**Background**

Warehouses load and unload trailers pallet by pallet, and drivers for this work are hard to find. We are a specialist maker of industrial trucks and sell through dealers, who also service what they sell. They ask for a driverless low-lift pallet truck that takes Euro pallets from the dock into a trailer and back. We expect to build 200 a year. It is a premium product: uptime matters more than price.

**Goals**

- Carry 1,500 kg, centred 600 mm from the fork face, and lift it 120 mm within 3 s.
- Travel at 2 m/s with full load, and brake from that speed within 2 m on a dry, level floor.
- Cross dock plates with a 5 % slope under full load.
- Move about 20 pallets an hour for 8 hours on one charge, and recharge unattended.
- Detect people across its whole path in both directions of travel, to ISO 3691-4.
- Find its way without markers in building or trailer.
- Have an emergency stop within reach from either side.

**Constraints**

- Euro pallets to EN 13698-1, 1,200 x 800 mm, are entered from the 800 mm end. Each opening is 227.5 mm wide and 100 mm high, beside a centre block of 145 mm.
- Three pallets stand abreast in a trailer 2,460 mm wide, so nothing may project beyond 800 mm.
- Length at most 2,200 mm, height at most 2,200 mm, mass with battery at most 1,000 kg.
- The battery is a 24 V unit of 175 kg in a steel tray, 624 x 212 x 627 mm. Dealers must be able to change it with a hoist.
- Dry, dusty halls and docks, 5 to 40 °C.
- We are a plate-working and assembly shop. At this volume we can't recover the cost of hard moulds or press tools, and wear parts must be replaceable with hand tools.

# The design

**What the pallet leaves me**

The pallet fixes the rear half. Its openings run from 72.5 to 300 mm off the centre line. Forks 165 wide and 560 across their outsides occupy 115 to 280, which leaves 20 mm outside and 42.5 inside. Lowered, their tops stand at 86, 14 under the pallet's boards. They are 1,200 long, like the pallet.

I size drive and brake for the heaviest truck allowed: 2,500 kg laden. With the load centre 600 mm from the fork face, about four fifths of the payload rests on the fork rollers. The rest helps to press the drive wheel down.

The battery could stay on the drive frame while only the forks rise. That needs a guide between them, and the guide costs length. Instead, battery box and forks are one welded load part that rises behind the drive frame. The pump then lifts 175 kg more each time, but the fork face comes at 790 mm and the truck is 1,990 long.

**Lifting both ends alike**

A cylinder in each fork tip has no room in a fork 57 high. I use one cylinder at the front and a linkage to the rollers. Two lower levers and two upper links, all 210 between pins, keep the box upright. A 50 x 5 torsion tube joins the levers, so the forks rise together. Each lever's short arm pushes a rod along its fork, and the rod swings a rocker down onto the floor.

The load part rises level, so the cylinder's force equals the whole lifted weight. I allow 21 kN, which is 2,140 kg: payload, battery, and 465 kg for steelwork and friction. On a 50 bore (1,963 mm²) that is 107 bar, against a rating of 180. At 50 mm/s it takes 5.9 l/min, and the power pack gives 6. A lift lasts 2.4 s; twenty an hour use 1.3 % of the time, and the pump motor is rated for 15 %.

The rod force is highest with the forks down. About 6.4 kN of floor load acts on the 150 mm rocker against a rod arm of 29, so each rod carries 33 kN. A pull rod would avoid buckling, but its ear would hang below a pivot that is then only 37 above the floor, and would strike it. So the rod pushes. As a 50 x 20 bar 943 long it buckles at π²EI/L² = 78 kN. The bought rod end is rated at 95 kN. Pins are 20 mm 42CrMo4; two bushes of 20 x 25 see 33 MPa.

Each fork is a 5 mm S355 channel over two 8 mm spars, which carry the pivots. Two 85 mm rollers in a rocking bogie share each fork's load. They need a window in the fork's top, since they reach 85 when it stands at 86. I estimate 229 MPa at the notches in the fork's flanges with the load on the pallet's end boards, against a yield strength of 355; a load test must confirm it. Fatigue there, at 160 lifts a day, is still to be worked out.

**One driven wheel, off centre**

A central drive wheel would need a caster on each side and would fill the middle of the bay. I put the 230 mm drive wheel 220 to the right and one sprung caster 282 to the left. The space beside the upright motor then takes the electronics panels. The price is a yawing moment under thrust, which the rollers and the steering must hold.

The motor turns at 3,320 rpm through 20:1, which gives 166 rpm at the wheel, or 2.0 m/s. Level rolling at 2 % takes 2,500 x 9.81 x 0.02 = 490 N, or 56 N m of the rated 160. A 5 % dock plate takes 197 N m, above rated but well under the 450 peak; plates are short. The 16 N m spring-applied brake gives 320 N m at the wheel, or 2.8 kN. That stops 2,500 kg in 1.8 m.

I estimate 10 kN on the front axle when laden, of which 282/502, or 5.6 kN, falls on the drive wheel. Full braking therefore needs a friction coefficient of 0.5, and more when driving forks first: each 100 mm of height of the centre of mass then takes 0.2 kN off the axle. I must ask the buyer for the tallest load and work out the grip with it. Turning on the spot takes about µFb/4 = 0.8 x 5.6 kN x 90/4 = 100 N m, and the steering gives 130. At 75°/s that is 170 W from a 300 W gearmotor. The traction motor doesn't turn with the wheel, so its cables lie still.

The slewing bearing needs a flat seat, and welding would warp it. The whole drive therefore hangs from a separate 20 mm deck, milled and never welded, which three M12 bolts hold under the frame.

**Seeing people**

Two safety scanners hang in the front corners and look out at 130 mm height, through a slot from 118 to 143 round the skirt. A third looks back at 80 mm, under the raised forks. Rockers and rollers shade part of its view, so a small safety lidar sits in each fork tip. With fields of 120° the two cover the full 800 from about 115 mm beyond the tips. With the forks down the truck is held to 0.3 m/s.

This is the weakest point. The tip sensor may be only 18 high, and safety scanners with the necessary rating are usually about 80. Until one is found, I can't claim protection when driving forks first. Until then the safety controller blocks driverless travel forks first, although the truck can't fetch pallets without it.

For navigation a lidar stands at 1,890 mm. A single post would take the screen's place; two 50 x 3 tubes pass on either side of it, carry the cables inside and hold a stop button each at 1,258. The lidar rests on metal all the way down, never on the plastic canopy.

**Making 200 a year**

Frame, forks and skirt are laser-cut plate, bent where needed and welded in fixtures. Frame plates are mostly 25 mm, thick enough for M10 threads in their edges. Pin bores are reamed in line after welding. The skirt and frame are two weldments whose widths vary, so shims of 0.5 to 4 mm go between them. Injection moulds are ruled out, and hand-laid covers take too much labour. The large covers are vacuum-formed ABS with draft on every wall; small shrouds and caps are laser-sintered PA12. Motor, gearbox, bearings, hydraulics and, but for one interface board, the electronics are bought.

Power leaves the top of the battery through a plug, a 200 A fuse and a contactor. Signal cables cross to the load part in a loose loop that allows for the lift, and the tip sensors' cables run in square tubes along the spars.

**Assembly and service**

Power pack and switchgear go into the frame first. The drive is built on its deck at the bench and raised in; electronics panels, skirt and mast follow. The load part is pinned on as a unit, the battery is lowered between ramped guides, and the hood closes the front with four screws. To change a roller, the fitter raises the forks, jacks up the truck, sets frame and forks on stands, drives out two spring pins and slides the axle out sideways.

**Check against the brief**

The model that follows doesn't yet contain a tip sensor that can be bought with the necessary rating; this holds up its release.

- Payload 1,500 kg: cylinder and rods hold by calculation; forks to be tested.
- Lift 120 mm within 3 s: met, 2.4 s.
- Speed 2 m/s: met with a new tyre, with nothing to spare; one worn to 220 mm, where I change it, would do only 1.91 m/s. So the dealer enters the tyre's diameter at each service, and the inverter makes up for the wear, with 3,320 x 230/220 = 3,471 rpm at 220 mm. Between services each millimetre of wear costs 0.4 %. That shortfall stays open: the computer must correct the diameter from the lidar's distances, which isn't provided for yet. A new tyre must be entered too, as it would otherwise do 2.09 m/s and leave the brake less margin. Motor, brake and gearbox are ordered for 3,500 rpm.
- Braking within 2 m: 1.8 m calculated; to be tested, because it depends on grip, and a delay of 0.1 s in the brake uses up the margin. The time from stop signal to full torque must be worked out; if it is longer, the brake needs more torque and the drive wheel more load.
- Dock plates of 5 %: the torque is enough for short climbs; grip and clearance at the crest to be tested.
- Eight hours at 20 pallets an hour: missed while driverless travel forks first is blocked; after that, to be tested. The 225 Ah battery, run flat, allows 675 W on average; the truck's draw over a working hour has yet to be set against it.
- Unattended charging: contacts on the right side take 225 A; docking to be tested.
- Detecting people: front to be tested; forks first, missed for now. Either a rated sensor 18 high has to be found, or a place worked out from which one of 80 sees the same path.
- Navigation without markers: to be tested.
- Emergency stops: met, one on each mast tube, 1,258 up and about 100 in from the truck's side.
- Pallet entry: met on size from the 800 mm end; steering within the 20 mm outside the forks is to be tested. The rockers clear the floor by only 16 mm when lowered, so the truck can't cross a pallet's bottom board.
- Width: met on nominal size, 796; to be measured. The full 800 would leave nothing for paint and welding tolerance, so the guard plate and both scanner shelves end 2 short of it on each side, and the guard bar lies another 2 inside. With 3 for welding and 0.2 for paint the skirt comes to 799.2; the welding fixture must hold the 3. I take no more off, because the swivelling caster passes the guard bar by only 4.
- Length 1,990, height 1,939: met, with 2,200 allowed for each.
- Mass: met, 865 kg of 1,000.
- Battery tray and hoist: met on nominal sizes, with 4 mm a side across and 2 along; the welding fixture must hold the 2.
- Dust and temperature: to be tested, the vented electronics bay above all.
- No hard moulds or press tools: met; plate is cut and bent, covers are vacuum-formed or sintered.
- Wear parts changed with hand tools: met for the load rollers; drive wheel, caster wheel, brake linings and pressed-in bushes to be tested.
- Cost: not costed.

design.py (build123d, millimetres) builds the pieces and their assembly, and ends with product, the parts list, where each made piece names the folder of its shop programs. Its other words: bodies: what moves as one, the first standing still; joins: how the copies of a body hold; joints: a tree, each at 0 in the pose drawn; stops: copies that meet at the end of a range; loops: pins that close a linkage; couples: gears, screws, belts and cables; rolls: how it runs on the floor; springs: their two ends; order: each copy with the way it comes from, and how far; show: about six seconds of the product at work; along: threaded on before the wire is fixed; carries: the load of its use; yearly: how many are made in a year; spec: the ratings, loads, sizes and flows of such a product; drives: what moves each axis; tools: tool points with their payload; harnesses: wires and cables with their ends, holds and runs, cut to length. Part 1 of 7:

FILE: design.py
"""Driverless low-lift pallet truck, 1.5 t. x across, y from the front to the fork tips, z up; drawn with the forks raised."""
import functools
import math

from build123d import *


def sin(degrees):
    return math.sin(math.radians(degrees))


def cos(degrees):
    return math.cos(math.radians(degrees))


def tan(degrees):
    return math.tan(math.radians(degrees))


def polar(radius, degrees, centre=(0, 0)):
    return (centre[0] + radius * cos(degrees), centre[1] + radius * sin(degrees))


def heading(a, b):
    return math.degrees(math.atan2(b[1] - a[1], b[0] - a[0]))


# ---------------------------------------------------------------- main sizes
LENGTH = 1990
WIDTH = 796  # 4 less than allowed, for paint and welding
FORK_FACE = 790
LIFT = 120
DRIVE_Y = 277
WHEELBASE = 1408
FRONT_TRACK = 502
REAR_TRACK = 380
DRIVE_X = 220  # side and offset of the drive wheel
WHEEL_D, WHEEL_W = 230, 90
CASTER_D, CASTER_W = 140, 54
CASTER_TRAIL = 30
ROLLER_D, ROLLER_W = 85, 65
STEER_AT = (DRIVE_X, DRIVE_Y)
CASTER_AT = (DRIVE_X - FRONT_TRACK, DRIVE_Y - CASTER_TRAIL)

# Shop standards
SHEET, SHEET_R = 4, 5
HEAVY_SHEET = 5  # where it is tapped M5
LEAD_IN = 0.5
EDGE_BREAK = 0.5  # radius, brushed onto the cut edges of the large plates that a hand meets
PLATE_CORNER_R = 2  # where a thick plate's corner stands free
PILOT_PLAY, SEAT_PLAY, BEARING_PRESS = 0.1, 0.03, 0.015
WELD_PLAY = 0.4
RIM_PLAY = 0.1  # under a formed shell
CLEAR = {3: 3.4, 4: 4.5, 5: 5.5, 6: 6.6, 8: 9, 10: 11, 12: 13.5}  # ISO 273 medium
WIDE_CLEAR = {5: 6, 10: 12}  # between two weldments, which are drilled from the same datums after welding
PITCH = {3: 0.5, 4: 0.7, 5: 0.8, 6: 1, 8: 1.25, 10: 1.5, 12: 1.75}
WASHERS = {8: (8.4, 16, 1.6), 10: (10.5, 20, 2)}  # ISO 7089
DOWEL_D, DOWEL_L, DOWEL_PLAY = 6, 16, 0.03  # ISO 2338 m6, pressed into H7 in one piece and a slip fit in the other
DOWEL_DRILL = (5.8, 0.5)  # ahead of the reamer in a blind hole, and how much deeper
INSERT_D, INSERT_L = 5, 4  # heat-set insert M4
WELD_NUT, WELD_NUT_PILOT = (14, 6.5), 10.5  # DIN 929 M8

# ---------------------------------------------------------------- hood, console and lid
COVER_WALL, NYLON_WALL, CAMERA_FLOOR = 4, 2, 3
HOOD_BOTTOM, HOOD_TOP = 294, 898
HOOD_FRONT = Plane((0, 78, 390), z_dir=(0, 1, -tan(3.5)))  # the normals of all these planes point into the body
HOOD_SIDE = Plane((340, 190, 300), z_dir=(-1, tan(4), -tan(0.7)))
HOOD_FLANK = Plane((194, 78, 390), z_dir=(-1, tan(7), tan(1.8)))
SHOULDER = Plane((0, 126, 422), z_dir=(0, 1, -tan(2.7)))
HOOD_LEDGE = Plane(SHOULDER.origin, z_dir=(0, tan(37), -1))
HOOD_TUCK_Z, HOOD_TUCK_R, NOSE_ROOT_R = 324, 80, 70
HOOD_TUCK = Plane((0, 74, HOOD_TUCK_Z), z_dir=(0, 1, tan(4)))
NOSE_Y = 31
NOSE_UNDER = Plane((0, NOSE_Y, 820), z_dir=(0, 1, tan(34)))
CHIN_UNDER = Plane((0, NOSE_Y, 778), z_dir=(0, 1, tan(56)))
CHIN_FLANK = Plane((86, NOSE_Y, 778), z_dir=(-1, 0.6, 1))
HOOD_CORNER_R, HOOD_EDGE_R, SCOOP_R, NOSE_R, CHIN_R = 55, 14, 20, 20, 8
HOOD_TRIM = [(81.5, HOOD_BOTTOM), (143, 332, 20), (196, 332), (300, HOOD_TOP)]  # lower and rear edge of the sides
HOOD_LOW_SCREW, HOOD_LOW_SEAT_Y = (235, 350), 78
HOOD_TOP_SCREW, HOOD_TOP_SEAT_Y = (296, 880), 149
HOOD_SEAT_D, HOOD_SEAT_SLOPE = 20, 18
BADGE = [(80, 789, 6), (104, 812, 10), (177, 830, 10), (179, 891, 3)]
BADGE_T = 2
CONSOLE_BOTTOM, CONSOLE_DECK, CONSOLE_BACK, CONSOLE_SEAM, SEAM_GAP = 900, 1018, 372, 252, 1
CONSOLE_FRONT = Plane((0, NOSE_Y, CONSOLE_BOTTOM), z_dir=(0, 1, -tan(4.5)))
CONSOLE_SIDE = Plane((336, CONSOLE_SEAM, CONSOLE_BOTTOM), z_dir=(-1, tan(2), -tan(3)))
CONSOLE_FLANK = Plane((204, NOSE_Y, CONSOLE_BOTTOM), z_dir=(-1, tan(7), -tan(3)))
CONSOLE_REAR = Plane((0, CONSOLE_BACK, CONSOLE_BOTTOM), z_dir=(0, -1, -tan(3)))
DESK_SIDE = Plane((193, 0, CONSOLE_DECK), z_dir=(-1, 0, -tan(4)))
DESK_REAR = Plane((0, 345, CONSOLE_DECK), z_dir=(0, -1, -tan(4)))
DESK_SLOPE = 25
DESK = Plane((0, 187, 1105), x_dir=(1, 0, 0), z_dir=(0, -sin(DESK_SLOPE), cos(DESK_SLOPE)))
CONSOLE_EDGE_R = 8
COLLAR, COLLAR_AT, COLLAR_H, COLLAR_DRAFT = (80, 96, 16), (280, 255), 9, 10
DESK_WINDOW = (149, 82, 309)  # half width, from y, to y
BEZEL = [(189, -154, 14), (181, 156, 14)]
BEZEL_H, BEZEL_RIM, BEZEL_WALL, BEZEL_DRAFT = 16, 17, 3.2, 6
BEZEL_SCREW, RIM_SPACER = (160, -112), (4.3, 7, 12)
RIM_SCREWS = [*[(s * u, v) for u, v in ((178.5, -77), (174.5, 82)) for s in (-1, 1)], *[(u, BEZEL[1][1] - BEZEL_RIM / 2) for u in (-145, 0, 145)]]
LAMP_Z, LAMP_D, LAMP_L, LAMP_PRESS = 1025, 6, 14, 0.15
SCREEN, SCREEN_BODY, SCREEN_V = (292, 184, 3), (266, 158, 26), 38
SCREEN_SCREWS, SCREEN_GLASS, CONTROL_DEEP = (280, 120), (262, 164), 36
CONTROLS_V, CONTROL_HOLE = -92, 22.3  # IEC 60947-5-1 panel hole
CONTROLS_U = {"key": -130, "pendant": -88, "start": 5, "reset": 68, "mode": 125}
CUP_YS, CUP_Z, CUP, CUP_POCKET = (231, 273), 957, 28, 18
CUP_HOLE_D, PLUG_HOLE_D = 26, 25
CAP_AT, CAP_D, CAP_T = (88, 900), 70, 3
CAP_PEG_Z, CAP_PEG_D, CAP_BARB, CAP_RAMP, CAP_NOTCH = 918, 20, 0.75, 25, (12, 5, 1.5)
CAP_CLIP, CAP_ARM_GAP, CAP_RIB_T, CAP_RIB_WAY = (6, 2.4, 10), 2, 4, 60
SHROUD_YAW, SHROUD_DIP = 45, 20
SHROUD = Plane((293, 103, 974), x_dir=(cos(SHROUD_YAW), sin(SHROUD_YAW), 0),
               z_dir=(sin(SHROUD_YAW) * cos(SHROUD_DIP), -cos(SHROUD_YAW) * cos(SHROUD_DIP), -sin(SHROUD_DIP)))
SHROUD_ROWS = [(0, 21, 27, -69, 69, 16), (28, 32, 58, -80, 74, 18), (62, 34, 64, -93, 76, 30), (100, 26, 42, -106, 10, 18)]  # depth, half widths, bottom, top, radius
SHROUD_SCREWS, SHROUD_CABLE = [(298, 992), (286, 955)], (256, 968)
DEPTH_CAMERA, DEPTH_CAMERA_SCREWS = (29, 124, 26), [(0, 0), (0, 45)]
BOX_HALF, BOX_FRONT = 360, 380
LID_SLOPE, LID_H, LID_R, LID_WALL = 4, 35, 12, 3.1
LID = Plane((0, BOX_FRONT, 1013), x_dir=(1, 0, 0), z_dir=(0, sin(LID_SLOPE), cos(LID_SLOPE)))

# ---------------------------------------------------------------- mast and canopy
TUBE_D, TUBE_WALL, TUBE_BEND_R = 50, 3, 150
MAST_PATH = [(282, 245, 870), (282, 245, 1005), (192, 375, 1612), (140, 375, 1817)]
TUBE_OUTLET_Z, TUBE_OUTLET_D, STOP_CABLE_D = 910, 28, 21
STOP_Z, STOP_BOSS_D, STOP_BOSS_OUT, STOP_BORE = 1258, 42, 36, 20
STOP_SCREWS, STOP_SCREW_SEAT = (35, 3), 6
STOP_YAW = {-1: 180, 1: 45}
PAN_Z, HEAD_T = 1816, 6
HEAD_Y = MAST_PATH[-1][1]
CANOPY = [(0, 225, 90), (324, 336, 46), (324, 436, 46), (190, 490, 60)]
CANOPY_WALL, CANOPY_INSET, CANOPY_LIP = 3, 34, 6
BAND_Z, CANOPY_TOP, BAND_JOINT_X = (1846, 1878), 1890, 282
LIDAR_D, LIDAR_H, LIDAR_SCREWS, LIDAR_FOOT = 108, 48, 48, 38
HEAD_PLATE = (356, 86)
CANOPY_POST, CANOPY_POST_L, CANOPY_STUD = (205, 400), 60, 8
RAIL_Z, RAIL_T = PAN_Z + CANOPY_WALL, 8
YOKE_PAD_T, PAN_SPACER_PLAY = 3.2, 2  # as thick as the pan's sheet before forming, so that the yokes carry the pan and their screws clamp only metal
RAIL_SPACER_T = 4  # the head plate stays 1 clear of the pan
RAIL_SPACER, RAIL_SPACER_AT, RAIL_SCREW_PITCH, YOKE_PAD_D = (14, 50), (90, HEAD_Y + 13), 36, 30
HEAD_Z = RAIL_Z - RAIL_SPACER_T - HEAD_T
LIDAR_GAP, LIDAR_DOWELS, LIDAR_DOWEL_DEEP = 0.5, 66, 10  # the lidar stands clear of the cap
LIDAR_SLOT_L = 7
LIDAR_Z = CANOPY_TOP + LIDAR_GAP
PEDESTAL_D, PEDESTAL_BORE, PEDESTAL_H, PEDESTAL_THREAD_L, PEDESTAL_CABLE_Z = 80, 50, LIDAR_Z - RAIL_Z - RAIL_T, 14, 25
PEDESTAL_HOLE_D = PEDESTAL_D + 2
VISOR_HALF, VISOR_Y, VISOR_Z, VISOR_BACK, VISOR_T = 125, 346, 1738, 404, HEAVY_SHEET
SLAM_CAMERA, SLAM_Z, SLAM_SCREWS_X, SLAM_PLUG_X = (176, 32, 30), 1775, 45, 20
YOKE_T, YOKE_GAP, YOKE_W, YOKE_DROP, YOKE_SCREWS = 3, 40, 34, 20, 16
YOKE_WINDOW = (8, 16, 12)  # along the top, wide, and down the leg
LEAD_CLIP_AT, LEAD_CLIP, LEAD_CLIP_SCREWS, SPOT_LEAD_D = (-26, 397), (40, 10, 8), 30, 4.6
SPOT, SPOT_DIP, SPOT_Y, SPOT_LUG = (98, 92, 62), 10, 374, (54, -38)
SPOT_LENS = (84, 78, 6)
POD, POD_DIP, POD_YAW, POD_X, POD_LUG = (104, 96, 78), 35, 135, 254, (44, -54)
STOP_BOSS_L = 21
CUP_DEEP, CUP_FLOOR = 10, 4
FOOT, FOOT_CENTRE, FOOT_T, FOOT_BORE = (50, 56), (-8, 0), 10, 36  # about the tube's axis
HEAD_CABLE_D = 22

# ---------------------------------------------------------------- drive frame
CHEEK_X, CHEEK_T, CHEEK_BEVEL = 342, 25, 20
CHEEK_FRONT, CHEEK_BACK, CHEEK_BOTTOM, CHEEK_TOP = 178, 345, 150, 918
CHEEK_EDGE = [(CHEEK_FRONT, CHEEK_BOTTOM), (CHEEK_FRONT, 400, 1200), (240, 790, 500), (282, CHEEK_TOP, 40), (CHEEK_BACK, CHEEK_TOP)]
CHEEK_HEEL = (374, 86, 235)  # back, bottom, top
CHEEK_EYE = (313, 754)  # M12 for a lifting eye
CHEEK_POST_Y, POST_SCREW_IN, CHEEK_TOOLING_HOLE = 321, 11, (262, 290)
DECK_Z, DECK_T = 337, 20
DECK_TOP = DECK_Z + DECK_T
FRAME_HALF = 325
FRONT_PLATE_Y, FRONT_PLATE_T, FRONT_PLATE_HALF, FRONT_PLATE_TOP = 82, 25, 252, 370
BULKHEAD_Y, BULKHEAD_T, BULKHEAD_BOTTOM = 415, 25, 70
BULKHEAD_BACK = BULKHEAD_Y + BULKHEAD_T
TOP_Z, TOP_T, TOP_FRONT = 860, 12, 185
WEB_X, WEB_T = -130, 25
DECK_SPLIT, DECK_GAP, BEARER_T, BEARER_R = -24, 6, 25, 117  # the gap leaves room for the frame's welds
DECK_BOLTS, BEARER_PAD = [(0, 320), (228, 131), (298, 391)], (80, 50)
STAY, STAY_T, STAY_ZS = [(FRONT_PLATE_HALF - 1, FRONT_PLATE_Y + FRONT_PLATE_T), (CHEEK_X, CHEEK_FRONT + 1)], 10, (CHEEK_BOTTOM, 290)
WAIST = [(CHEEK_X, CHEEK_BACK), (FRAME_HALF, CHEEK_BACK + 30)]
DECK_EDGE = [(FRONT_PLATE_HALF, FRONT_PLATE_Y + FRONT_PLATE_T), (FRONT_PLATE_HALF, 148, 10), (FRAME_HALF, 180), (FRAME_HALF + 8, 209), (CHEEK_X, 215), *WAIST, (FRAME_HALF, BULKHEAD_Y)]
CLOSURE_T, CLOSURE_ZS, VENT, VENT_Y, VENT_PITCH = 3, (CHEEK_HEEL[1], TOP_Z), (5, 70), 399, (10, 85)

# ---------------------------------------------------------------- skirt and guard
SKIRT_Y, KNEE_Z, APRON_SLOPE, APRON_EDGE_Y = 12, 258, 30, 68
SLOPE = Plane((0, SKIRT_Y, KNEE_Z), x_dir=(1, 0, 0), z_dir=(0, -sin(APRON_SLOPE), cos(APRON_SLOPE)))
FACET_X, FACET_Y = 277, 137
BAND_BOTTOM, SHELF_Z, SHELF_T, SHELF_FRONT, CORNER_R = 143, 215, 6, 7, 55
BAND_MIDDLE = (BAND_BOTTOM + SHELF_Z) / 2
SKIRT_CORNER = [(332, SKIRT_Y), (392, 72)]
COVER_T, COVER_TAB, COVER_SCREW_IN = 2, 32, 18
COVER_SCREW_X, COVER_SCREW_Y = SKIRT_CORNER[0][0] - COVER_SCREW_IN, SKIRT_CORNER[1][1] + COVER_SCREW_IN
COVER_SCREW_ZS = (BAND_MIDDLE - 17, BAND_MIDDLE + 17)
BAND_SCREWS, SLOPE_SCREW = [(67, 207), (182, 230)], (182, 45)
APRON_HALF, APRON_Z = 168, SHELF_Z + SHELF_T + SEAM_GAP
SEAM_LAND, SEAM_LANDS_X = 12, (12, 150, 210, 265)
SKIRT_SHIM_T = 2  # nominal; chosen from 0.5 to 4 to suit the two weldments
SKIRT_X = CHEEK_X + CHEEK_T + SKIRT_SHIM_T + SHEET
CARRIER_Z, CARRIER_HALF = 185, 200
SIDE_PLATE_FRONT, SIDE_PLATE_BACK, SIDE_PLATE_TOP = 207, 335, 446
SIDE_PLATE_SCREWS, SKIRT_BOLT = [(307, 417), (235, 337), (307, 258)], (279, 238)
INSERT_OUTLINE, INSERT_T, INSERT_REACH = [(33, 173), (35, 225), (46, 260), (20, 300)], 6, 59
INSERT_LOW_SCREW, INSERT_TOP_SCREW, INSERT_PANEL, INSERT_PANEL_Z = (22, 184), (20, 26), (30, 44), 222
GUARD_TOP, GUARD_BOTTOM, GUARD_BACK, GUARD_PLATE_T, GUARD_T, GUARD_R, GUARD_LEAN = 118, 64, 320, 6, 8, 45, 30
GUARD_SCREWS = [*[(x, FRONT_PLATE_Y + FRONT_PLATE_T / 2) for x in (-210, -70, 70, 210)], *[(s * (CHEEK_X + CHEEK_T / 2), CHEEK_POST_Y + POST_SCREW_IN) for s in (-1, 1)]]
CASTER_ROOM, WHEEL_ROOM = 100, 128  # radii that clear the swivelling wheels at the guard's height, the caster at the top of its travel too
SCANNER_SEAT = Plane((332, 73, SHELF_Z), x_dir=(1, 1, 0), z_dir=(0, 0, 1))
SCANNER_SCREWS = [(-28, -22), (28, -22)]
REAR_SCANNER_SEAT = Plane((0, 450, 165), x_dir=(-1, 0, 0), z_dir=(0, 0, 1))  # it scans at 80, under the raised forks and their pallet
SCANNER_BRACKET, SCANNER_BRACKET_SCREWS = (90, 46, 50), [(-28, 35), (28, 35)]

# ---------------------------------------------------------------- load frame
FORK_W, FORK_H, FORK_SPAN, FORK_TOP = 165, 57, 560, 86 + LIFT
FORK_T, FORK_R = 5, 8
FORK_X, TRACK_X = (FORK_SPAN - FORK_W) / 2, REAR_TRACK / 2
TIP_Y, TIP_STRAIGHT, TIP_W, TIP_H = 1865, 30, 96, 24
FORK_WINDOW = (1545, 1846)
TIP_NOTCH = (48, 13)
DUCT, DUCT_WALL, DUCT_R, DUCT_YS, SPAR_CABLE = 16, 1.5, 3, (810, 1800), (700, 290)  # square tube, EN 10305-5
DUCT_BUSH = (10, 8, 1.5)
WALL_T = 10
FRONT_WALL_Y, FRONT_WALL_TOP, FLOOR_Z = 550, 1010, 330
BACK_WALL_Y, BACK_WALL_TOP = FORK_FACE - WALL_T, 972
BOX_INNER = BOX_HALF - SHEET
PANEL_BOTTOM, PANEL_RETURN = 264, 27
PANEL_SLOT, PANEL_HOLE = (422, 737, 16, 60), (420, 991)
VALANCE, VALANCE_T = [(398, 300), (398, 184), (416, 184), (416, 167), (692, 167, 20), (730, 264), (730, 300)], 6
VALANCE_HOLES = [((450, 250), 12), ((426, 177), 8)]
SPAR_T, SPAR_GAP = 8, 108
SPAR_TAIL = [(130, 22, 60), (210, 3), (210, 0)]  # distance behind the rocker's pivot, depth, radius
SPAR_OUTSIDE, DUCT_Z = TRACK_X + SPAR_GAP / 2 + SPAR_T, FORK_TOP - FORK_T - 1 - DUCT / 2
RIB_DEEP, CROSS_RIB_DEEP = 22, 40
FINGER_NOTCH, FINGER_NOTCH_Y = (100, 22), 470  # under the lid's rim
BATTERY, BATTERY_Y = (624, 212, 627), 668
BATTERY_TOP = FLOOR_Z + WALL_T + BATTERY[2]
GUIDE_PLAY, GUIDE_LAND, GUIDE_H, GUIDE_TIP = 4, 50, 240, 2
CLAMP_X, CLAMP_W, CLAMP_REACH, CLAMP_SCREW_Z, CLAMP_PITCH, CLAMP_TRAVEL = 190, 70, 40, 28, 40, 5  # the slots give this travel each way
CLAMP_PAD, CLAMP_PAD_Y, PAD_SQUEEZE = (60, 25, 3), 25, 0.3
CLAMP_Z = BATTERY_TOP + CLAMP_PAD[2] - PAD_SQUEEZE
BATTERY_STOP, BATTERY_STOP_X, STOP_BEVEL = (30, 590, 4), 280, 60
LID_ANGLE, LID_ANGLE_T, GLUE_GAP = (560, 100), 3, 0.1
HINGE_X, HINGE_AXIS, HINGE_L, HINGE_LEAF, HINGE_T, HINGE_SCREWS = 220, (BACK_WALL_Y + 3, 979), 60, 24, 4, (40, 17)

# ---------------------------------------------------------------- lift linkage, as (y, z)
PIN_D, PIN_PLAY, PIN_HEAD, PIN_END = 20, 0.04, (26, 4), 7
GROOVE_D, GROOVE_W, CIRCLIP_T = 19, 1.3, 1.2  # DIN 471 20 x 1.2
END_PLAY = 0.5
SPRING_PIN_D, SPRING_PIN_L, EAR_SPRING_PIN_L, EAR_PIN_WAY = 4, 35, 16, 210  # ISO 8752
CLEVIS_PLAY, GRIP_PLAY = 1, 2  # room for plate to EN 10029 and the coat; lugs and spars are welded on spacers
PIN_SHIM_T = GRIP_PLAY - END_PLAY  # nominal; chosen from 0.1 to 2, or left out, so that the circlip seats
BUSH_D = 23
LINK_T, LUG_T, LUG_R = 25, 12, 24
LUG_X = LINK_T / 2 + CLEVIS_PLAY
HUB_D, EYE_D, EYE_NECK = 32, 30, (27, 4)
TORSION_D, TORSION_WALL, TORSION_AT = 50, 5, (80, -10)
TORSION_L = REAR_TRACK + 2 * (LUG_X + LUG_T + 7)
LEVER_L, CRANK_L, CRANK_ANGLE = 210, 59.5, -123.5
LEVER_ANGLE = math.degrees(math.asin(LIFT / 2 / LEVER_L))
LEVER_PIVOT = (475, 156)
FULCRUM = polar(LEVER_L, LEVER_ANGLE, LEVER_PIVOT)
CRANK_PIN = polar(CRANK_L, LEVER_ANGLE + CRANK_ANGLE, FULCRUM)
LUG_REACH = (FRONT_WALL_Y - BULKHEAD_BACK) / 2
RAM_Y = BULKHEAD_BACK + LUG_REACH
LINK_X, LINK_R, LINK_END = 130, 20, (RAM_Y, 840)
LINK_PIVOT = polar(-LEVER_L, LEVER_ANGLE, LINK_END)
LINK_SCALLOP, LINK_SLOT_DEEP = [(198, LINK_R, 15), (172, -7.5, 26), (80, LINK_R, 100)], 160  # both leave a finger 25 at the ends of the lift, ISO 13854
RAM_FOOT, RAM_HEAD, RAM_EYE_L, RAM_EYE_W = (RAM_Y, 330), LINK_END, 75, 26
RAM_BORE, RAM_TUBE, RAM_ROD, RAM_STROKE, RAM_PISTON, RAM_BASE, RAM_PORT = 50, 60, 30, 125, 40, 50, (-52, 0, 44)
ROCKER_L, EAR_L, EAR_ANGLE, ROCKER_T = 150, 32, 114, 10
ROCKER_R, EAR_R, EAR_HOLE_L = 21, 17, 12
ROCKER_W = SPAR_GAP - 4
LEVER_HUB_L, ROCKER_HUB_L = SPAR_GAP - 2 * CLEVIS_PLAY, ROCKER_W - 2 * ROCKER_T
LINK_GRIP, PIVOT_GRIP = 2 * (LUG_X + LUG_T), SPAR_GAP + 2 * SPAR_T
BOGIE_PIN = (DRIVE_Y + WHEELBASE, ROLLER_D / 2)
ROCKER_ANGLE = -math.degrees(math.asin((37 + LIFT - BOGIE_PIN[1]) / ROCKER_L))
ROCKER_PIVOT = polar(-ROCKER_L, ROCKER_ANGLE, BOGIE_PIN)
EAR_PIN = polar(EAR_L, ROCKER_ANGLE + EAR_ANGLE, ROCKER_PIVOT)
ROD_L, ROD_ANGLE = math.dist(CRANK_PIN, EAR_PIN), heading(CRANK_PIN, EAR_PIN)
ROD_W, ROD_T, ROD_THREAD = 50, 20, 20
SLEEVE_FROM, SLEEVE_L, ROD_END_L, ROD_BALL_D, LOCK_NUT_T = 72, 42, 104, 35, 10
LOWER_STOP_X = 290
EYE_L = ROCKER_W - 2 * ROCKER_T - 1
BOGIE_PITCH, BOGIE_T, BOGIE_R, BOGIE_END_R, SHIM_T, AXLE_PLAY = 108, 8, 24, 18, 1, 0.02
BOGIE_GAP = ROLLER_W + 2 * SHIM_T
AXLE_L, AXLE_PINS, ROD_PIN_HOLE = BOGIE_GAP + 2 * BOGIE_T, BOGIE_GAP + BOGIE_T, (ROCKER_W - ROCKER_T) / 2
ROLLER_BEARING = (20, 47, 14)  # 6204
SPACER_D, SPACER_L = 26, ROLLER_W - 2 * ROLLER_BEARING[2]

# ---------------------------------------------------------------- steering and traction
MODULE, RING_TEETH, PINION_TEETH, BACKLASH = 3, 76, 32, 0.15
GEAR_Z, GEAR_W = 290, 20
GEAR_DISTANCE = MODULE * (RING_TEETH + PINION_TEETH) / 2
PINION_WAY, SENSOR_WAY = 165, 218
PINION_AT, SENSOR_AT = polar(GEAR_DISTANCE, PINION_WAY, STEER_AT), polar(GEAR_DISTANCE, SENSOR_WAY, STEER_AT)
PINION_HUB, PINION_BORE, SENSOR_BORE = (44, 38), 20, 10
KEY, KEY_FROM, KEYWAY_TO = (6, 6, 32), 6.5, 12.8  # DIN 6885 A on a shaft of 20
SENSOR_KEY, SENSOR_KEY_FROM, SENSOR_KEYWAY_TO, SENSOR_SHAFT_D = (3, 3, 20), 3.2, 6.4, 14  # DIN 6885 A on a shaft of 10
SENSOR_KEY_Z = 25
SLEW_BORE, SLEW_D, SLEW_H, SLEW_TRACK = 115, 230, 28, 174
SLEW_RECESS, DECK_BORE, DECK_THREAD_L = 3, 186, 13
SLEW_Z = DECK_Z + SLEW_RECESS - SLEW_H
INNER_CIRCLE, OUTER_CIRCLE, MOTOR_CIRCLE = (139, 8, 22.5), (208, 8, 22.5), (150, 4, 45)
FLANGE_CIRCLE, SLEW_PIN = (OUTER_CIRCLE[0], 4, 45), (-OUTER_CIRCLE[0] / 2, 0)
NECK_D, GEAR_LAND_D, GEAR_SPIGOT, INPUT_BEARING_Z = 90, 162, 4, 283
COUPLING_Z, COUPLING_GAP, COUPLING_HUB, COUPLING_SLEEVE, COUPLING_TEETH, COUPLING_KEY = 331, 4, (44, 28), (66, 46), 24, (6, 6, 22)
FLANGE_T, FLANGE_SPIGOT, FLANGE_RELIEF, MOTOR_PILOT = 14, 5, 15, 110
MOTOR_Z, MOTOR_D, MOTOR_H = DECK_TOP + FLANGE_T, 180, 236
BRAKE_D, BRAKE_H, BRAKE_CIRCLE, BRAKE_HOLE_D = 128, 48, (112, 3, 0), 6.4
BRAKE_FLANGE_T, BRAKE_FLANGE_BORE = 9, 40
HELICAL_RADII, HELICAL_Z, BEVEL_RATIO = (16, 56), (247, 267), 40 / 7
WHEEL_CIRCLE, WHEEL_SEAT_X, WHEEL_DISH_T = (80, 5, 90), 14, 10
STEER_FLANGE, STEER_SCREWS, STEER_PILOT = 80, 64, 60
SENSOR_FLANGE, SENSOR_SCREWS, SENSOR_PILOT = 64, 52, 36
CASTER_PLATE, CASTER_SCREWS, CASTER_SHIM_T = (96, 120), (68, 92), 5
CASTER_CROWN, CASTER_TRAVEL, CASTER_SPRING, CASTER_SPRING_Z, PLUNGER_D = 182, 12, (32, 52, 118), 204, 64
CASTER_ROOF = CASTER_SPRING_Z + CASTER_SPRING[2]

# ---------------------------------------------------------------- hydraulics and electrics: centre, size and screw spacing
PACK_AT, PACK_SCREWS, PACK_AXIS, PACK_PORT = (-248, 545), 82, 70, (0, -22, -57)
INVERTER_AT, INVERTER, INVERTER_SCREWS = (-80, 480), (200, 150, 50), (184, 134)
INVERTER_POSTS = {name: (-81 + 27 * k, 38) for k, name in enumerate(("P-", "P+", "B+", "B-", "U", "V", "W"))}
POST_H, LUG_GAP = 10, 4
CONTACTOR_AT, CONTACTOR, CONTACTOR_SCREWS, CONTACTOR_POSTS = (-87, 660), (70, 64, 40), 84, 40
FUSE_AT, FUSE, FUSE_SCREWS, FUSE_POSTS = (30, 660), (90, 64, 40), 104, 62
RETURN_BAR, RETURN_POSTS = (64, 36, 14), [(s * 16, -49) for s in (-1, 1)]
BUS_BAR_W, BUS_BAR_T = 22, 4
SOCKET_AT, SOCKET, SOCKET_SCREWS, SOCKET_POSTS, SOCKET_DEEP = (262, 735), (62, 90, 32), 80, 40, 23
CHARGE_AT, CHARGE, CHARGE_SCREWS, CHARGE_POSTS = (497, 640), (100, 150, 14), (80, 130), 32
PANEL_Y, PANEL_XS, PANEL_T, PANEL_GAP, PANEL_CORNER = 225, (-180, 100), SHEET, 8, (52, 480)
SERVICE_ZS = (606, 700)  # fuses and contactor are reached between the two panels
PANEL_RAIL, PANEL_RAIL_XS, PANEL_RAIL_SCREWS = (146, 30), (-105, -40), [(u, 18) for u in (-58, 0, 58)]
BOARD_AT, BOARD, BOARD_SCREWS, BOARD_LIFT = (-40, 745), (250, 90, 1.6), [(u, v) for u in (-119, -40, 40, 119) for v in (-21, 21)], 8
SAFETY_AT, SAFETY, SAFETY_SCREWS = (-40, 535), (76, 110, 66), (88, 90)
CONVERTER_AT, CONVERTER, CONVERTER_SCREWS = (-100, 420), (120, 76, 42), (132, 56)
STEER_DRIVE_AT, STEER_DRIVE, STEER_DRIVE_SCREWS = (56, 545), (60, 100, 38), (72, 80)
FAN_AT, FAN, FAN_SCREWS, FAN_GUARD_T = (-132, 545), (60, 25), 50, 1
SOUNDER_AT, SOUNDER, SOUNDER_SCREWS = (12, 420), (42, 30), 52
COMPUTER_AT, COMPUTER, COMPUTER_SCREWS = (0, 285), (200, 130, 66), (214, 110)
LIFT_SENSORS, SENSOR_THREAD = [(398, 817), (372, 738)], 12  # the upper link covers one for the top 10 mm of lift, the other for the bottom 5
LOAD_SENSOR_AT, LOAD_SENSOR, LOAD_SENSOR_SCREWS = (0, 232), (44, 20, 32), 32  # it faces the middle board of an EN 13698-1 pallet
LID_SWITCH_AT, LID_SWITCH, LID_SWITCH_FOOT, LID_SWITCH_SCREWS, LID_MAGNET_T = (0, 1001), (36, 28, 13), 7, 22, 8
TIP_SENSOR, TIP_SENSOR_SCREWS, TIP_SNOUT, TIP_SCAN_DROP = (56, 44, 18), 36, (30, 10, 3), 12
TIP_SENSOR_Y = LENGTH - FORK_T - 1 - TIP_SENSOR[1] / 2
PALLET_CAMERA_Z, PALLET_CAMERA, PALLET_CAMERA_SCREWS = 290, (130, 34, 40), 114
BULKHEAD_CABLE, DECK_CABLE, CABLE_HOLE_D = (-97, 254), (-97, 290), 40
CABLE_BUSHES = {"Frame": (CABLE_HOLE_D, 26), "Head": (HEAD_CABLE_D, 18), "Visor": (HEAD_CABLE_D, VISOR_T), "Pod": (HEAD_CABLE_D, 11),
                "Tube": (TUBE_OUTLET_D, 8), "Mast": (TUBE_D - 2 * TUBE_WALL, 12), "Spar": (HEAD_CABLE_D, SPAR_T)}  # hole, length
BATTERY_OUTLETS_X, BATTERY_OUTLET_Y, BATTERY_OUTLET_Z, BATTERY_CAN = (66, 264), 675, 986, (-66, -30)
SB175, SB350, SB350_L = (54, 25, 22), (70, 33, 35), 108  # across, and how deep the plug goes in
EAR_T, STANDOFF_D, SWITCH_L, SOCKET_NECK, ENCODER_SCREWS = 4, 4.2, 50, 26, 72
TIE_BRIDGE, TIE_SLOT = (28, 7), (12, 3)
MOTOR_POSTS, PACK_POSTS, PACK_POST_Z = [(-92, v) for v in (-26, 2, 30)], [(0, 95), (0, 135)], 132
BUS_BAR_ENDS = (CONTACTOR_AT[0] + CONTACTOR_POSTS / 2, FUSE_AT[0] - FUSE_POSTS / 2)
BUS_BAR_L = BUS_BAR_ENDS[1] - BUS_BAR_ENDS[0]

# Connectors of the bought units, in each unit's own frame: kind, mouth, way out
SOCKET_MOUTHS = {"RJ45": (14, 13.5, 13), "USB-A": (16.5, 8.5, 12), "USB-C": (12.5, 7, 7), "Micro-Fit": (1.5, 7.5, 6), "Deutsch": (16, 16.5, 14), "XT60": (16.5, 9, 8),
                 "Mini-Fit": (1.8, 10.2, 9), "Nano-Fit": (1.6, 7.1, 6), "MR60": (19.6, 8.6, 8)}
CONTACT_PITCH = {"Nano-Fit": 2.5, "Micro-Fit": 3, "Mini-Fit": 4.2}  # a mouth is so much wider for each pair of contacts
SOCKETS = {
    "encoder.out": ("M12 4", (0, -40, 16), (0, -1, 0)),
    "steering motor.phases": ("lead", (0, -48, 130), (0, -1, 0)),
    "steering motor.halls": ("lead", (0, -48, 165), (0, -1, 0)),
    "angle sensor.out": ("M12 5", (0, 0, 63), (0, 0, 1)),
    "pack.valve": ("Deutsch 2", (-25, 30, 152), (0, 1, 0)),
    "inverter.control": ("Deutsch 6", (-60, -30, INVERTER[2] + 4), (0, 0, 1)),
    "inverter.key": ("Deutsch 2", (INVERTER[0] / 2 + 2, 0, 22), (1, 0, 0)),
    "inverter.sensor": ("M12 5", (60, -30, INVERTER[2] + 11), (0, 0, 1)),
    "motor.sensor": ("lead", (-MOTOR_D / 2 - 3, -18, 80), (-1, 0, 0)),
    "contactor.coil": ("Deutsch 4", (0, 22, CONTACTOR[2] + 4), (0, 0, 1)),
    "fuses.key": ("Deutsch 2", (FUSE[0] / 2 + 2, -19, 22), (1, 0, 0)),
    "fuses.converter": ("XT60", (-20, FUSE[1] / 2 + 2, 22), (0, 1, 0)),
    "fuses.steering": ("XT60", (20, FUSE[1] / 2 + 2, 22), (0, 1, 0)),
    "safety.in": ("Micro-Fit 2x11", (14, SAFETY[1] / 2 + 2, 28), (0, 1, 0)),
    "safety.out": ("Micro-Fit 2x7", (-8, SAFETY[1] / 2 + 2, 52), (0, 1, 0)),
    "safety.net": ("RJ45", (-24, SAFETY[1] / 2 + 2, 22), (0, 1, 0)),
    "converter.in": ("XT60", (-CONVERTER[0] / 2 - 2, 0, 20), (-1, 0, 0)),
    "converter.out": ("Mini-Fit 2x3", (-6, CONVERTER[1] / 2 + 2, 26), (0, 1, 0)),
    "steering drive.control": ("Micro-Fit 2x3", (-16, STEER_DRIVE[1] / 2 + 2, 18), (0, 1, 0)),
    "steering drive.power": ("XT60", (14, STEER_DRIVE[1] / 2 + 2, 18), (0, 1, 0)),
    "steering drive.phases": ("MR60", (STEER_DRIVE[0] / 2 + 2, -15, 18), (1, 0, 0)),
    "steering drive.halls": ("Nano-Fit 2x3", (STEER_DRIVE[0] / 2 + 2, 15, 18), (1, 0, 0)),
    **{f"computer.{port}": (kind, (u, -COMPUTER[1] / 2 - 2, z), (0, -1, 0)) for port, kind, u, z in (
        ("left scanner", "RJ45", -60, 18), ("io", "Micro-Fit 2x10", -10, 18), ("pallet camera", "RJ45", 30, 18), ("right scanner", "RJ45", 60, 18),
        ("left depth camera", "USB-A", -80, 44), ("safety link", "RJ45", -38, 44), ("screen", "USB-C", 20, 44), ("rear scanner", "RJ45", 46, 44),
        ("right depth camera", "USB-A", 80, 44))},
    **{f"computer.{port}": (kind, (s * (COMPUTER[0] / 2 + 2), v, 44), (s, 0, 0)) for port, kind, s, v in (
        ("left pod", "RJ45", -1, -42), ("lidar", "RJ45", -1, -20), ("right pod", "RJ45", 1, -42), ("slam camera", "USB-A", 1, -20))},
    "brake.lead": ("lead", (-25, -BRAKE_D / 2 - 2, 32), (0, -1, 0)),
    "load sensor.lead": ("lead", (0, 0, -LOAD_SENSOR[2] - 4), (0, 0, -1)),
    "tip sensor.can": ("M8 4", (0, -TIP_SENSOR[1] / 2 - 7, -TIP_SENSOR[2] / 2), (0, -1, 0)),
    "lid switch.contacts": ("M8 4", (0, -LID_SWITCH_FOOT - 7, LID_SWITCH[2] / 2), (0, -1, 0)),
    "scanner.io": ("M12 8", (-11, 51, 11), (0, 0, 1)),
    "scanner.net": ("M12 4", (11, 51, 11), (0, 0, 1)),
    "pallet camera.net": ("M12 8", (-35, 0, -PALLET_CAMERA[2] - 11), (0, 0, -1)),
    "battery.can": ("M12 5", (*BATTERY_CAN, BATTERY_OUTLET_Z - FLOOR_Z - WALL_T), (0, -1, 0)),
    "depth camera.usb": ("USB-C", (0, -30, 0), (0, 0, -1)),
    "slam camera.usb": ("USB-C", (SLAM_PLUG_X, 0, 0), (0, 0, -1)),
    "spot.lead": ("lead", (30, 18, -SPOT[2] / 2 - 6), (0, 0, -1)),
    "pod.lead": ("lead", (0, -4, -POD[2] / 2 - 4), (0, 0, -1)),
    "stop button.contacts": ("Micro-Fit 2x2", (0, 0, -10), (0, 0, -1)),
    "screen.usb": ("USB-C", (40, -50, -SCREEN_BODY[2]), (0, 0, -1)),
}


# ---------------------------------------------------------------- sketches and features that many pieces use
X, Y, Z = Vector(1, 0, 0), Vector(0, 1, 0), Vector(0, 0, 1)
SIDES = (-1, 1)
CUT = Mode.SUBTRACT
ON_BASE = (Align.CENTER, Align.CENTER, Align.MIN)


def plan(z=0):
    """Sketch plane with x and y."""
    return Plane.XY.offset(z)


def side(x=0):
    """Sketch plane with y and z; it extrudes toward +x."""
    return Plane.YZ.offset(x)


def front(y=0):
    """Sketch plane with x and z; it extrudes toward the front."""
    return Plane.XZ.offset(-y)


def under(z=0):
    """A plane that faces down; its u is -x."""
    return Plane((0, 0, z), x_dir=-X, z_dir=-Z)


def behind(y=0):
    """A plane that faces the fork tips; its u is -x."""
    return Plane((0, y, 0), x_dir=-X, z_dir=Y)


def both(half):
    """A symmetric outline or hole pattern from its +x half."""
    return [*half, *[(-p[0], *p[1:]) for p in reversed(half) if p[0]]]


def pair(apart, centre=(0, 0)):
    return [(centre[0] + s * apart / 2, centre[1]) for s in SIDES]


def grid(wide, high, centre=(0, 0)):
    return [(centre[0] + i * wide / 2, centre[1] + j * high / 2) for i in SIDES for j in SIDES]


def bolt_circle(d, count, first=0, centre=(0, 0)):
    return [polar(d / 2, first + 360 * k / count, centre) for k in range(count)]


def outline(corners, plane=Plane.XY):
    """A closed outline through corners (u, v) or (u, v, radius)."""
    turning = sum(a[0] * b[1] - a[1] * b[0] for a, b in zip(corners, [*corners[1:], corners[0]]))
    with BuildSketch() as sketch:
        Polygon(*[tuple(c[:2]) for c in (corners if turning > 0 else corners[::-1])], align=None)
        for u, v, radius in (c for c in corners if len(c) == 3):
            fillet(sketch.vertices().sort_by_distance((u, v, 0))[0], radius)
    return plane * sketch.sketch


def rounded(wide, high, radius, plane=Plane.XY, centre=(0, 0)):
    with BuildSketch() as sketch:
        with Locations(centre):
            if 2 * radius < min(wide, high):
                RectangleRounded(wide, high, radius)
            else:
                SlotOverall(max(wide, high), min(wide, high), rotation=90 * (high > wide))
    return plane * sketch.sketch


def lobes(circles, plane=Plane.XY):
    """The outline of a lever: circles (u, v, radius), counter-clockwise, and their tangents."""
    tangents = []
    for a, b in zip(circles, [*circles[1:], circles[0]]):
        out = heading(a, b) - math.degrees(math.acos((a[2] - b[2]) / math.dist(a[:2], b[:2])))
        tangents.append((polar(a[2], out, a), polar(b[2], out, b)))
    with BuildSketch() as sketch:
        with BuildLine():
            for (start, end), (onward, _) in zip(tangents, [*tangents[1:], tangents[0]]):
                flank = Line(start, end)
                TangentArc(end, onward, tangent=flank % 1)
        make_face()
    return plane * sketch.sketch


def folded(path, thick, radius, plane=Plane.XY):
    """The section of a bent sheet: one face follows the path, and the metal lies to its left."""
    ways = [heading(a, b) for a, b in zip(path, path[1:])]
    right, left = [path[0]], [polar(thick, ways[0] + 90, path[0])]
    for corner, before, after in zip(path[1:], ways, ways[1:]):
        bend = (after - before + 180) % 360 - 180
        right.append((*corner, radius + thick * (bend > 0)))
        left.append((*polar(thick / cos(bend / 2), before + 90 + bend / 2, corner), radius + thick * (bend < 0)))
    return outline([*right, path[-1], polar(thick, ways[-1] + 90, path[-1]), *left[::-1]], plane)


def block(xs, ys, zs, mode=Mode.ADD):
    with Locations((sum(xs) / 2, sum(ys) / 2, sum(zs) / 2)):
        Box(abs(xs[1] - xs[0]), abs(ys[1] - ys[0]), abs(zs[1] - zs[0]), mode=mode)


def bosses(plane, places, d, high, mode=Mode.ADD):
    """Cylinders that stand on a plane; a negative height goes behind it."""
    with Locations(plane.offset(min(high, 0))):
        with Locations(*[tuple(p) for p in places]):
            Cylinder(d / 2, abs(high), align=ON_BASE, mode=mode)


def holes(plane, places, d, deep):
    bosses(plane, places, d, deep, CUT)


def seats(plane, places, d, deep):
    """Reamed through holes with a lead-in at both mouths."""
    holes(plane, places, d, deep)
    for level, radii in ((0, (d / 2 + LEAD_IN, d / 2)), (deep - LEAD_IN, (d / 2, d / 2 + LEAD_IN))):
        with Locations(plane.offset(level)):
            with Locations(*[tuple(p) for p in places]):
                Cone(*radii, LEAD_IN, align=ON_BASE, mode=CUT)


def blind_holes(plane, places, d, deep, core, further):
    """Tapped or reamed so deep behind the plane; the drill goes further."""
    holes(plane, places, d, -deep)
    holes(plane, places, core, -deep - further)
    with Locations(plane.offset(-deep - further - 0.3 * core)):
        with Locations(*[tuple(p) for p in places]):
            Cone(0, core / 2, 0.3 * core, align=ON_BASE, mode=CUT)


def blind_threads(plane, places, d, deep):
    blind_holes(plane, places, d, deep, round(d - PITCH[d], 1), 3 * PITCH[d])


def countersinks(plane, places, d, deep):
    """For ISO 10642 heads."""
    with Locations(plane):
        with Locations(*places):
            CounterSinkHole(CLEAR[d] / 2, 1.12 * d, deep, counter_sink_angle=90)


def turned(profile, mode=Mode.ADD):
    """Revolves corners (radius, z) about z."""
    revolve(outline(profile, Plane.XZ), Axis.Z, mode=mode)


def creases(part):
    """The edges at which two faces meet at an angle."""
    normals = {}
    for face in part.faces():
        for edge in face.edges():
            normals.setdefault(edge, []).append(face.normal_at(edge @ 0.5))
    return ShapeList(edge for edge, pair in normals.items() if len(pair) == 2 and pair[0].get_angle(pair[1]) > 1)


def skin(faces, sharp):
    """The largest of these faces, and all that run on from it round the bends."""
    found = [max(faces, key=lambda face: face.area)]
    for face in found:
        smooth = set(face.edges()) - set(sharp)
        found += [other for other in faces if other not in found and smooth & set(other.edges())]
    return found


def break_edges(plate, radius):
    """Rounds the cut edges on both skins of a flat or bent plate. A radius of 0 leaves the blank as the laser cuts it."""
    if radius:
        sharp = creases(plate)
        one = skin(plate.faces(), sharp)
        other = skin([face for face in plate.faces() if face not in one], sharp)
        fillet([edge for face in one + other for edge in face.edges() if edge in sharp], radius)


# ---------------------------------------------------------------- hole patterns that two pieces share
FOOT_SCREWS = grid(56, 84, FOOT_CENTRE)
DECK_TOOLING_HOLES = grid(150, 264, (80, 261))
PEDESTAL_SCREWS = grid(LIDAR_SCREWS, LIDAR_SCREWS, (0, HEAD_Y))
CANOPY_POSTS, RAIL_DOWELS = both([CANOPY_POST]), both([RAIL_SPACER_AT])
RAIL_SCREWS = [(x, y + s * RAIL_SCREW_PITCH / 2) for x, y in RAIL_DOWELS for s in SIDES]
HEAD_CABLE_HOLES, POD_CABLE_HOLES = both([(62, HEAD_Y + 16)]), both([(200, HEAD_Y - 20)])
POD_YOKE_SCREWS = both(bolt_circle(YOKE_SCREWS, 2, POD_YAW + 90, (POD_X, HEAD_Y)))


def hinge_screws(leaf):
    """(x, z) of the screws in the lid's (1) or the wall's (-1) leaves."""
    return both([(HINGE_X + s * HINGE_SCREWS[0] / 2, HINGE_AXIS[1] + leaf * HINGE_SCREWS[1]) for s in SIDES])


MAST_SCREWS = both([(MAST_PATH[0][0] + u, MAST_PATH[0][1] + v) for u, v in FOOT_SCREWS])
CLAMP_SCREWS = both(pair(CLAMP_PITCH, (CLAMP_X, CLAMP_Z + CLAMP_SCREW_Z)))
BOARD_POSTS = [(BOARD_AT[0] + u, BOARD_AT[1] + v) for u, v in BOARD_SCREWS]
PANEL_SCREWS = [[(x + u, z + up * v) for u, v in PANEL_RAIL_SCREWS] for x, z, up in zip(PANEL_RAIL_XS, (DECK_TOP, TOP_Z - TOP_T), (1, -1))]
PANEL_UNIT_SCREWS = [*grid(*SAFETY_SCREWS, SAFETY_AT), *grid(*CONVERTER_SCREWS, CONVERTER_AT), *grid(*STEER_DRIVE_SCREWS, STEER_DRIVE_AT), *pair(SOUNDER_SCREWS, SOUNDER_AT)]


# ---------------------------------------------------------------- hood
def trim(plane, wall=0, twice=False):
    """Keeps what lies inside a face of the skin, less the wall; twice does the same on the other side."""
    split(bisect_by=plane.offset(wall))
    if twice:
        split(bisect_by=opposite(plane).offset(wall))


def opposite(plane):
    """The same plane on the other side of the truck."""
    flip = lambda v: Vector(-v.X, v.Y, v.Z)
    return Plane(flip(plane.origin), x_dir=-flip(plane.x_dir), z_dir=flip(plane.z_dir))


def pierce(plane, point, way):
    """Where a line through a point meets a plane."""
    return Vector(point) + way * ((plane.origin - Vector(point)).dot(plane.z_dir) / way.dot(plane.z_dir))


def other_hand(piece):
    with BuildPart() as mirrored_piece:
        add(piece.mirror(Plane.YZ))
    return mirrored_piece.part


def scoop(faces, wall):
    """The hollow beside the nose of hood and console."""
    with BuildPart() as hollow:
        block((120, 420), (-20, 200), (250, 1100))
        for face in faces:
            split(bisect_by=face.offset(wall), keep=Keep.BOTTOM)
        fillet([e for e in hollow.edges() if e.center().X < 400 and e.center().Y > 0 and e.center().Z < 1090], SCOOP_R + wall)
    return [hollow.part, hollow.part.mirror(Plane.YZ)]

@functools.cache
def hood_body(wall=0):
    """The hood's outer shape, or with a wall its forming tool; both run past the trimmed edges."""
    low, high, back = HOOD_BOTTOM - 50, HOOD_TOP + 50, 320
    with BuildPart() as nose:
        block((-240, 240), (NOSE_Y + wall, 130), (650, high))
        trim(NOSE_UNDER, wall)
    with BuildPart() as chin:
        block((-160, 160), (NOSE_Y + wall, 130), (650, 850))
        trim(CHIN_UNDER, wall)
        trim(CHIN_FLANK, wall, twice=True)
        fillet([e for e in chin.edges() if e.center().Z < 849 and e.center().Y < 129 and abs(e.center().X) < 150], CHIN_R - wall)
    with BuildPart() as body:
        block((-WIDTH / 2, WIDTH / 2), (0, back), (low, high))
        trim(HOOD_FRONT, wall)
        trim(HOOD_TUCK, wall)
        fillet(body.edges().filter_by(Axis.X).filter_by_position(Axis.Z, HOOD_BOTTOM, HOOD_TOP), HOOD_TUCK_R - wall)
        trim(HOOD_SIDE, wall, twice=True)
        fillet([e for e in body.edges() if abs(e.center().X) > 300 and e.center().Y < 100], HOOD_CORNER_R - wall)
        add(nose.part)
        fillet(creases(body.part).filter_by(Axis.X).filter_by_position(Axis.Z, 650, 750), NOSE_ROOT_R + wall)
        fillet(creases(body.part).filter_by(Axis.X).filter_by_position(Axis.Z, 750, HOOD_TOP), NOSE_R - wall)
        add(scoop([HOOD_FLANK, SHOULDER, HOOD_LEDGE], wall), mode=CUT)
        fillet([e for e in creases(body.part) if low + 1 < e.center().Z < high - 1 and e.center().Y < back - 1], HOOD_EDGE_R - wall)
        add(chin.part)
        for screw, y in ((HOOD_LOW_SCREW, HOOD_LOW_SEAT_Y), (HOOD_TOP_SCREW, HOOD_TOP_SEAT_Y)):
            seat = HOOD_SEAT_D / 2 + wall * tan(HOOD_SEAT_SLOPE / 2)
            with Locations(front(y + wall)):
                with Locations(*both([screw])):
                    Cone(seat, seat + 4 / tan(HOOD_SEAT_SLOPE), 4, align=ON_BASE, mode=CUT)
    return body.part


def hood_profile():
    return outline([(0, HOOD_BOTTOM), *HOOD_TRIM, (0, HOOD_TOP)])


def make_hood():
    with BuildPart() as hood:
        add(hood_body())
        add(hood_body(COVER_WALL), mode=CUT)
        extrude(side() * hood_profile(), WIDTH / 2, both=True, mode=Mode.INTERSECT)
        holes(front(HOOD_LOW_SEAT_Y + 10), both([HOOD_LOW_SCREW]), CLEAR[8], 20)
        holes(front(HOOD_TOP_SEAT_Y + 10), both([HOOD_TOP_SCREW]), CLEAR[8], 20)
    return hood.part


def make_badge_panel():
    with BuildPart() as badge:
        extrude(outline(both(BADGE)), BADGE_T)
    return badge.part


# ---------------------------------------------------------------- console
@functools.cache
def console_body(wall=0):
    """The console's outer shape, or with a wall the forming tool of both its shells."""
    low = CONSOLE_BOTTOM - 15
    with BuildPart() as desk:
        block((-220, 220), (0, CONSOLE_BACK), (CONSOLE_DECK - 30, 1250))
        trim(CONSOLE_FRONT, wall + 1)
        trim(DESK_REAR, wall)
        trim(DESK_SIDE, wall, twice=True)
        split(bisect_by=DESK.offset(-wall), keep=Keep.BOTTOM)
        fillet(desk.edges().filter_by_position(Axis.Z, CONSOLE_DECK - 29, 1250), CONSOLE_EDGE_R - wall)
    with BuildPart() as collar:
        (wide, long, radius), inset = COLLAR, wall * tan(45 - COLLAR_DRAFT / 2)
        extrude(rounded(wide - 2 * inset, long - 2 * inset, radius - inset, plan(CONSOLE_DECK - wall), COLLAR_AT), COLLAR_H, taper=COLLAR_DRAFT)
        fillet(collar.faces().sort_by(Axis.Z)[-1].edges(), CONSOLE_EDGE_R - 1 - wall)
    with BuildPart() as body:
        block((-WIDTH / 2, WIDTH / 2), (0, CONSOLE_BACK + 10), (low, CONSOLE_DECK - wall))
        trim(CONSOLE_FRONT, wall)
        trim(CONSOLE_REAR, wall)
        trim(CONSOLE_SIDE, wall, twice=True)
        add(scoop([CONSOLE_FLANK, SHOULDER], wall), mode=CUT)
        fillet(creases(body.part).filter_by_position(Axis.Z, low + 1, CONSOLE_DECK - 10), HOOD_EDGE_R - wall)
        fillet(body.faces().sort_by(Axis.Z)[-1].edges(), CONSOLE_EDGE_R - wall)
        add(desk.part)
        add([collar.part, collar.part.mirror(Plane.YZ)])
    return body.part


def console_openings():
    """Seen from above: the window under the bezel and the collars round the mast tubes."""
    half, near, far = DESK_WINDOW
    x, y, _ = MAST_PATH[0]
    return [rounded(2 * half, far - near, 10, centre=(0, (near + far) / 2)),
            *[rounded(TUBE_D + 7, TUBE_D + 14, TUBE_D, centre=(s * (x - 1), y + 4)) for s in SIDES]]


def shroud_seat(place):
    """The plane inside the console's shoulder on which a shroud screw bears."""
    return Plane(pierce(SHOULDER.offset(COVER_WALL), (place[0], 0, place[1]), Y), x_dir=X, z_dir=SHOULDER.z_dir)


def cap_seat():
    return Plane(pierce(CONSOLE_FLANK, (0, CAP_AT[0], CAP_PEG_Z), X), z_dir=CONSOLE_FLANK.z_dir)


def lamp_seat():
    return Plane(pierce(CONSOLE_FRONT.offset(1), (0, 0, LAMP_Z), Y), x_dir=X, z_dir=-CONSOLE_FRONT.z_dir)


@functools.cache
def console_shell():
    with BuildPart() as shell:
        add(console_body())
        add(console_body(COVER_WALL), mode=CUT)
        split(bisect_by=plan(CONSOLE_BOTTOM))
        window, *collars = console_openings()
        extrude(plan(CONSOLE_DECK) * window, 200, mode=CUT)
        for collar in collars:
            extrude(plan(CONSOLE_DECK) * collar, 10, both=True, mode=CUT)
        holes(side(-WIDTH / 2), [(y, CUP_Z) for y in CUP_YS], CUP_HOLE_D, WIDTH)
        holes(DESK, both([BEZEL_SCREW]) + RIM_SCREWS, INSERT_D, -COVER_WALL - 1)
        holes(lamp_seat(), [(0, 0)], LAMP_D, -COVER_WALL - 1)
        drilled = [*[(shroud_seat(p), CLEAR[4]) for p in SHROUD_SCREWS], (shroud_seat(SHROUD_CABLE), PLUG_HOLE_D), (cap_seat().offset(COVER_WALL), CAP_PEG_D)]
        for seat, d in drilled:
            for plane in (seat, opposite(seat)):
                holes(plane.offset(1), [(0, 0)], d, -COVER_WALL - 2)
    return shell.part


def make_console_front():
    with BuildPart() as shell:
        add(console_shell())
        split(bisect_by=front(CONSOLE_SEAM - SEAM_GAP / 2))
    return shell.part


def make_console_rear():
    with BuildPart() as shell:
        add(console_shell())
        split(bisect_by=front(CONSOLE_SEAM + SEAM_GAP / 2), keep=Keep.BOTTOM)
    return shell.part
